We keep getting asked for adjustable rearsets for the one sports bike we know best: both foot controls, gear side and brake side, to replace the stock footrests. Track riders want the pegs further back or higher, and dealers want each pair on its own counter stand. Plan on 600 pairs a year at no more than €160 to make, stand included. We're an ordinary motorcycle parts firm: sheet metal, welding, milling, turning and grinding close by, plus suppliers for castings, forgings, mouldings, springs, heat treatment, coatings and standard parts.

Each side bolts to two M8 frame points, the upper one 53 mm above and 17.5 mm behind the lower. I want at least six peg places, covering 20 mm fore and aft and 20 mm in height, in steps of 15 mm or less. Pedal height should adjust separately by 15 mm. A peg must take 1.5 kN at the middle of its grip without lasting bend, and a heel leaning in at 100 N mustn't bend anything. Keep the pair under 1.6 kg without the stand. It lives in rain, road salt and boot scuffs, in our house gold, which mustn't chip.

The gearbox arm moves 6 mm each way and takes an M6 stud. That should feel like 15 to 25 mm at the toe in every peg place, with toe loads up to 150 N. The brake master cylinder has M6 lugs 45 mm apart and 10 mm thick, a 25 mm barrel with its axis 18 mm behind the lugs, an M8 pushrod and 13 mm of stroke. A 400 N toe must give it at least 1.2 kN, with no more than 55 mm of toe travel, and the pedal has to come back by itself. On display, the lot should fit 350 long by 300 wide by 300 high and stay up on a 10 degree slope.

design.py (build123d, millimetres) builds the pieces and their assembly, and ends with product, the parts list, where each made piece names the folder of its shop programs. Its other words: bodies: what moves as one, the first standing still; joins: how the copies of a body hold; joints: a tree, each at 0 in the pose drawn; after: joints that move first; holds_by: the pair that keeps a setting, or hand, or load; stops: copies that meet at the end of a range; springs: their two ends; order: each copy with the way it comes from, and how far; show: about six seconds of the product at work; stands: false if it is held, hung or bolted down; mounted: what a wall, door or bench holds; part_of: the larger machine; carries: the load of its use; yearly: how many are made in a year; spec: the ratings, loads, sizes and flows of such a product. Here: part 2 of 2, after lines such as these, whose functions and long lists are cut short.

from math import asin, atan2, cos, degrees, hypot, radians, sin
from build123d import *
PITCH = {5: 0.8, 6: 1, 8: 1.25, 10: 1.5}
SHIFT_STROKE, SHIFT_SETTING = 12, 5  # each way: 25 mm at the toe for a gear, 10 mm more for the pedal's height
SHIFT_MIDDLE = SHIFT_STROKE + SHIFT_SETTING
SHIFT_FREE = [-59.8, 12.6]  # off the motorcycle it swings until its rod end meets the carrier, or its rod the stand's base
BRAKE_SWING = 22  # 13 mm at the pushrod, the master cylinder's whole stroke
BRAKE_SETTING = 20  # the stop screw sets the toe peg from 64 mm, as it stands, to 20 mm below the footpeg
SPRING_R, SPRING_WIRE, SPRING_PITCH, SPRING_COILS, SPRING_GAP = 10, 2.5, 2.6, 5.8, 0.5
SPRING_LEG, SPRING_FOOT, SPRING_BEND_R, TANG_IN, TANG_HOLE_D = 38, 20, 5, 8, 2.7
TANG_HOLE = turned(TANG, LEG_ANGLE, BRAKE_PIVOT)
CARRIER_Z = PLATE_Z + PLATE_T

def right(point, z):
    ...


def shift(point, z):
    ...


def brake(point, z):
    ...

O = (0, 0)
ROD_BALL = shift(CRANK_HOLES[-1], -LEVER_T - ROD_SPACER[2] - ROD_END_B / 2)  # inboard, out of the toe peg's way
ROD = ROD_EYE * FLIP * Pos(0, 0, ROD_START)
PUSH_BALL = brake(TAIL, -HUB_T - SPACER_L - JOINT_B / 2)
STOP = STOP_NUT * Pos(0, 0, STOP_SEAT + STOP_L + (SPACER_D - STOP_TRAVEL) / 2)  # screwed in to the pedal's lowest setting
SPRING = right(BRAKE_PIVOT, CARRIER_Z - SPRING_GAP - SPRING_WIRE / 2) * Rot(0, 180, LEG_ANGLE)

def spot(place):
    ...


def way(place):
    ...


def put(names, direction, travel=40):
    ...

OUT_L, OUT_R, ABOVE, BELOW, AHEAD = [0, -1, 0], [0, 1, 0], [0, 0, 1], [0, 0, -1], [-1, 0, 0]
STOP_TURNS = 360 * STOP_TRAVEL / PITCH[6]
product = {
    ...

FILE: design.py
    "joints": [
        # On the motorcycle the gearbox's spring centres this lever and its selector ends the stroke; here it is free
        {"name": "shift", "type": "hinge", "on": "frame", "moves": "shift lever", "at": spot(shift(O, 0)), "axis": OUT_L,
         "range": SHIFT_FREE, "holds_by": "posed"},
        # The master cylinder ends this stroke; on the stand the table does so sooner
        {"name": "brake", "type": "hinge", "on": "frame", "moves": "brake lever", "at": spot(brake(O, 0)), "axis": OUT_L,
         "range": [-BRAKE_SETTING, BRAKE_SWING], "after": {"height": STOP_TURNS}},
        # Pedal height: the stop screw is backed out through its lock nut, and the spring lifts the pedal after it
        {"name": "height", "type": "screw", "on": "frame", "moves": "stop screw", "at": spot(STOP), "axis": way(STOP), "pitch": PITCH[6],
         "range": [0, STOP_TURNS], "holds_by": ["Stop nut-1", "Brake carrier-1"]},
        {"name": "lock", "type": "screw", "on": "stop screw", "moves": "stop nut", "at": spot(STOP), "axis": way(STOP), "pitch": PITCH[6],
         "range": [-STOP_TURNS, 0], "after": {"height": STOP_TURNS}},
        {"name": "rod", "type": "hinge", "on": "shift lever", "moves": "shift rod", "at": spot(ROD_BALL), "axis": OUT_L,
         "range": [0, 2 * SHIFT_MIDDLE], "after": {"shift": -2 * SHIFT_MIDDLE}, "holds_by": "load"},
        {"name": "pushrod", "type": "hinge", "on": "brake lever", "moves": "pushrod joint", "at": spot(PUSH_BALL), "axis": OUT_L,
         "range": [-BRAKE_SWING, BRAKE_SETTING], "holds_by": "load"}],
    "stops": [*[{"joint": "shift", "at": a, "between": pair}
                for a, pair in zip(SHIFT_FREE, (["Rod end body-1", "Shift carrier-1"], ["Shift rod-1", "Stand base-1"]))],
              {"joint": "brake", "at": -BRAKE_SETTING, "between": ["Pushrod spacer-1", "Stop screw-1"]}],
    "springs": [{"copy": "Return spring-1", "from": ["brake lever", spot(SPRING * Pos(SPRING_LEG, -SPRING_R))],
                 "to": ["frame", spot(right(TANG_HOLE, CARRIER_Z + TANG_IN))]}],
    "order": [
        put("Stand base-1", ABOVE), put("Front post-1, Rear post-1", ABOVE), put("Base screw-1, Base screw-2", BELOW),
        put("Cross spacer-1", ABOVE), put("Post screw-1", ABOVE),
        {"group": "left plate", "steps": [put("Left frame plate-1", OUT_L), put("Accessory screw-1", OUT_R)]},
        put("@left plate", OUT_L), put("Frame bolt-1", OUT_L),
        {"group": "right plate", "steps": [put("Switch screw-1", OUT_L), put("Switch nut-1", OUT_R), put("Right frame plate-1", OUT_R)]},
        put("@right plate", OUT_R), put("Frame bolt-2", OUT_R),
        {"group": "shift carrier", "steps": [
            put("Shift carrier-1", OUT_L), put("Footpeg-1", OUT_L), put("Peg screw-1", OUT_R), put("Peg cap-1", OUT_L),
            put("Left heel guard-1", OUT_L, 100), put("Guard screw-1, Guard screw-2", OUT_L)]},
        put("@shift carrier", OUT_L), put("Carrier screw-1, Carrier screw-2", OUT_L),
        {"group": "brake carrier", "steps": [
            put("Brake carrier-1", OUT_R), put("Footpeg-2", OUT_R), put("Peg screw-2", OUT_L), put("Peg cap-2", OUT_R),
            put("Right heel guard-1", OUT_R, 100), put("Cylinder screw-1, Cylinder screw-2", OUT_R), put("Cylinder nut-1, Cylinder nut-2", OUT_L),
            put("Stop nut-1", way(STOP)), put("Stop screw-1", way(STOP))]},
        put("@brake carrier", OUT_R), put("Carrier screw-3, Carrier screw-4", OUT_R),
        {"group": "shift lever", "steps": [
            put("Shift lever-1", OUT_L), put("Pivot bush-1", OUT_L), put("Shift toe peg-1", OUT_L), put("Toe screw-1", OUT_R)]},
        put("Pivot sleeve-1", OUT_L), put("@shift lever", OUT_L, 100), put("Pivot washer-1", OUT_L), put("Pivot screw-1", OUT_L),
        {"group": "brake lever", "steps": [
            put("Brake lever-1", OUT_R), put("Pivot bush-2", OUT_R), put("Brake toe peg-1", OUT_R), put("Toe screw-2", OUT_L)]},
        put("Pivot sleeve-2", OUT_R), put("@brake lever", OUT_R, 100), put("Pivot washer-2", OUT_R), put("Brake pivot screw-1", OUT_R, 50),
        put("Pushrod spacer-1", OUT_L), put("Return spring-1", OUT_L, 28), put("Spring post-1", OUT_L, 22),
        put("Pushrod joint ball-1, Pushrod joint body-1", OUT_L, 20), put("Pushrod screw-1", OUT_L, 60), put("Pushrod nut-1", OUT_R),
        {"group": "rod", "steps": [
            put("Rod end ball-1, Rod end body-1", OUT_L),
            *[put(name, way(ROD)) for name in ("Left-hand jam nut-1", "Shift rod-1", "Stud-1", "Jam nut-1", "Jam nut-2")]]},
        put("Rod spacer-1", OUT_R), put("@rod", AHEAD, 150), put("Rod end screw-1", OUT_R)],
    "show": [*[{"move": {"shift": -a, "rod": a}, "seconds": 0.6}
               for a in (SHIFT_MIDDLE, SHIFT_MIDDLE + SHIFT_STROKE, SHIFT_MIDDLE - SHIFT_STROKE, SHIFT_MIDDLE, 0)],
             {"move": {"height": STOP_TURNS, "lock": -STOP_TURNS, "brake": -BRAKE_SETTING, "pushrod": BRAKE_SETTING}, "seconds": 1.5},
             *[{"move": {"brake": a, "pushrod": -a}, "seconds": 0.8} for a in (BRAKE_SWING - BRAKE_SETTING, -BRAKE_SETTING)]],
    # In use each plate is bolted to the motorcycle by both ears; on display the stand holds it by one
    "stands": False, "mounted": ["Left frame plate-1", "Right frame plate-1"],
    "carries": [{"on": ["Footpeg-1", "Footpeg-2"], "newtons": 3000}],
    "spec": {"loads": [{"joint": "shift", "newtons": 150}, {"joint": "brake", "newtons": 400}]}}
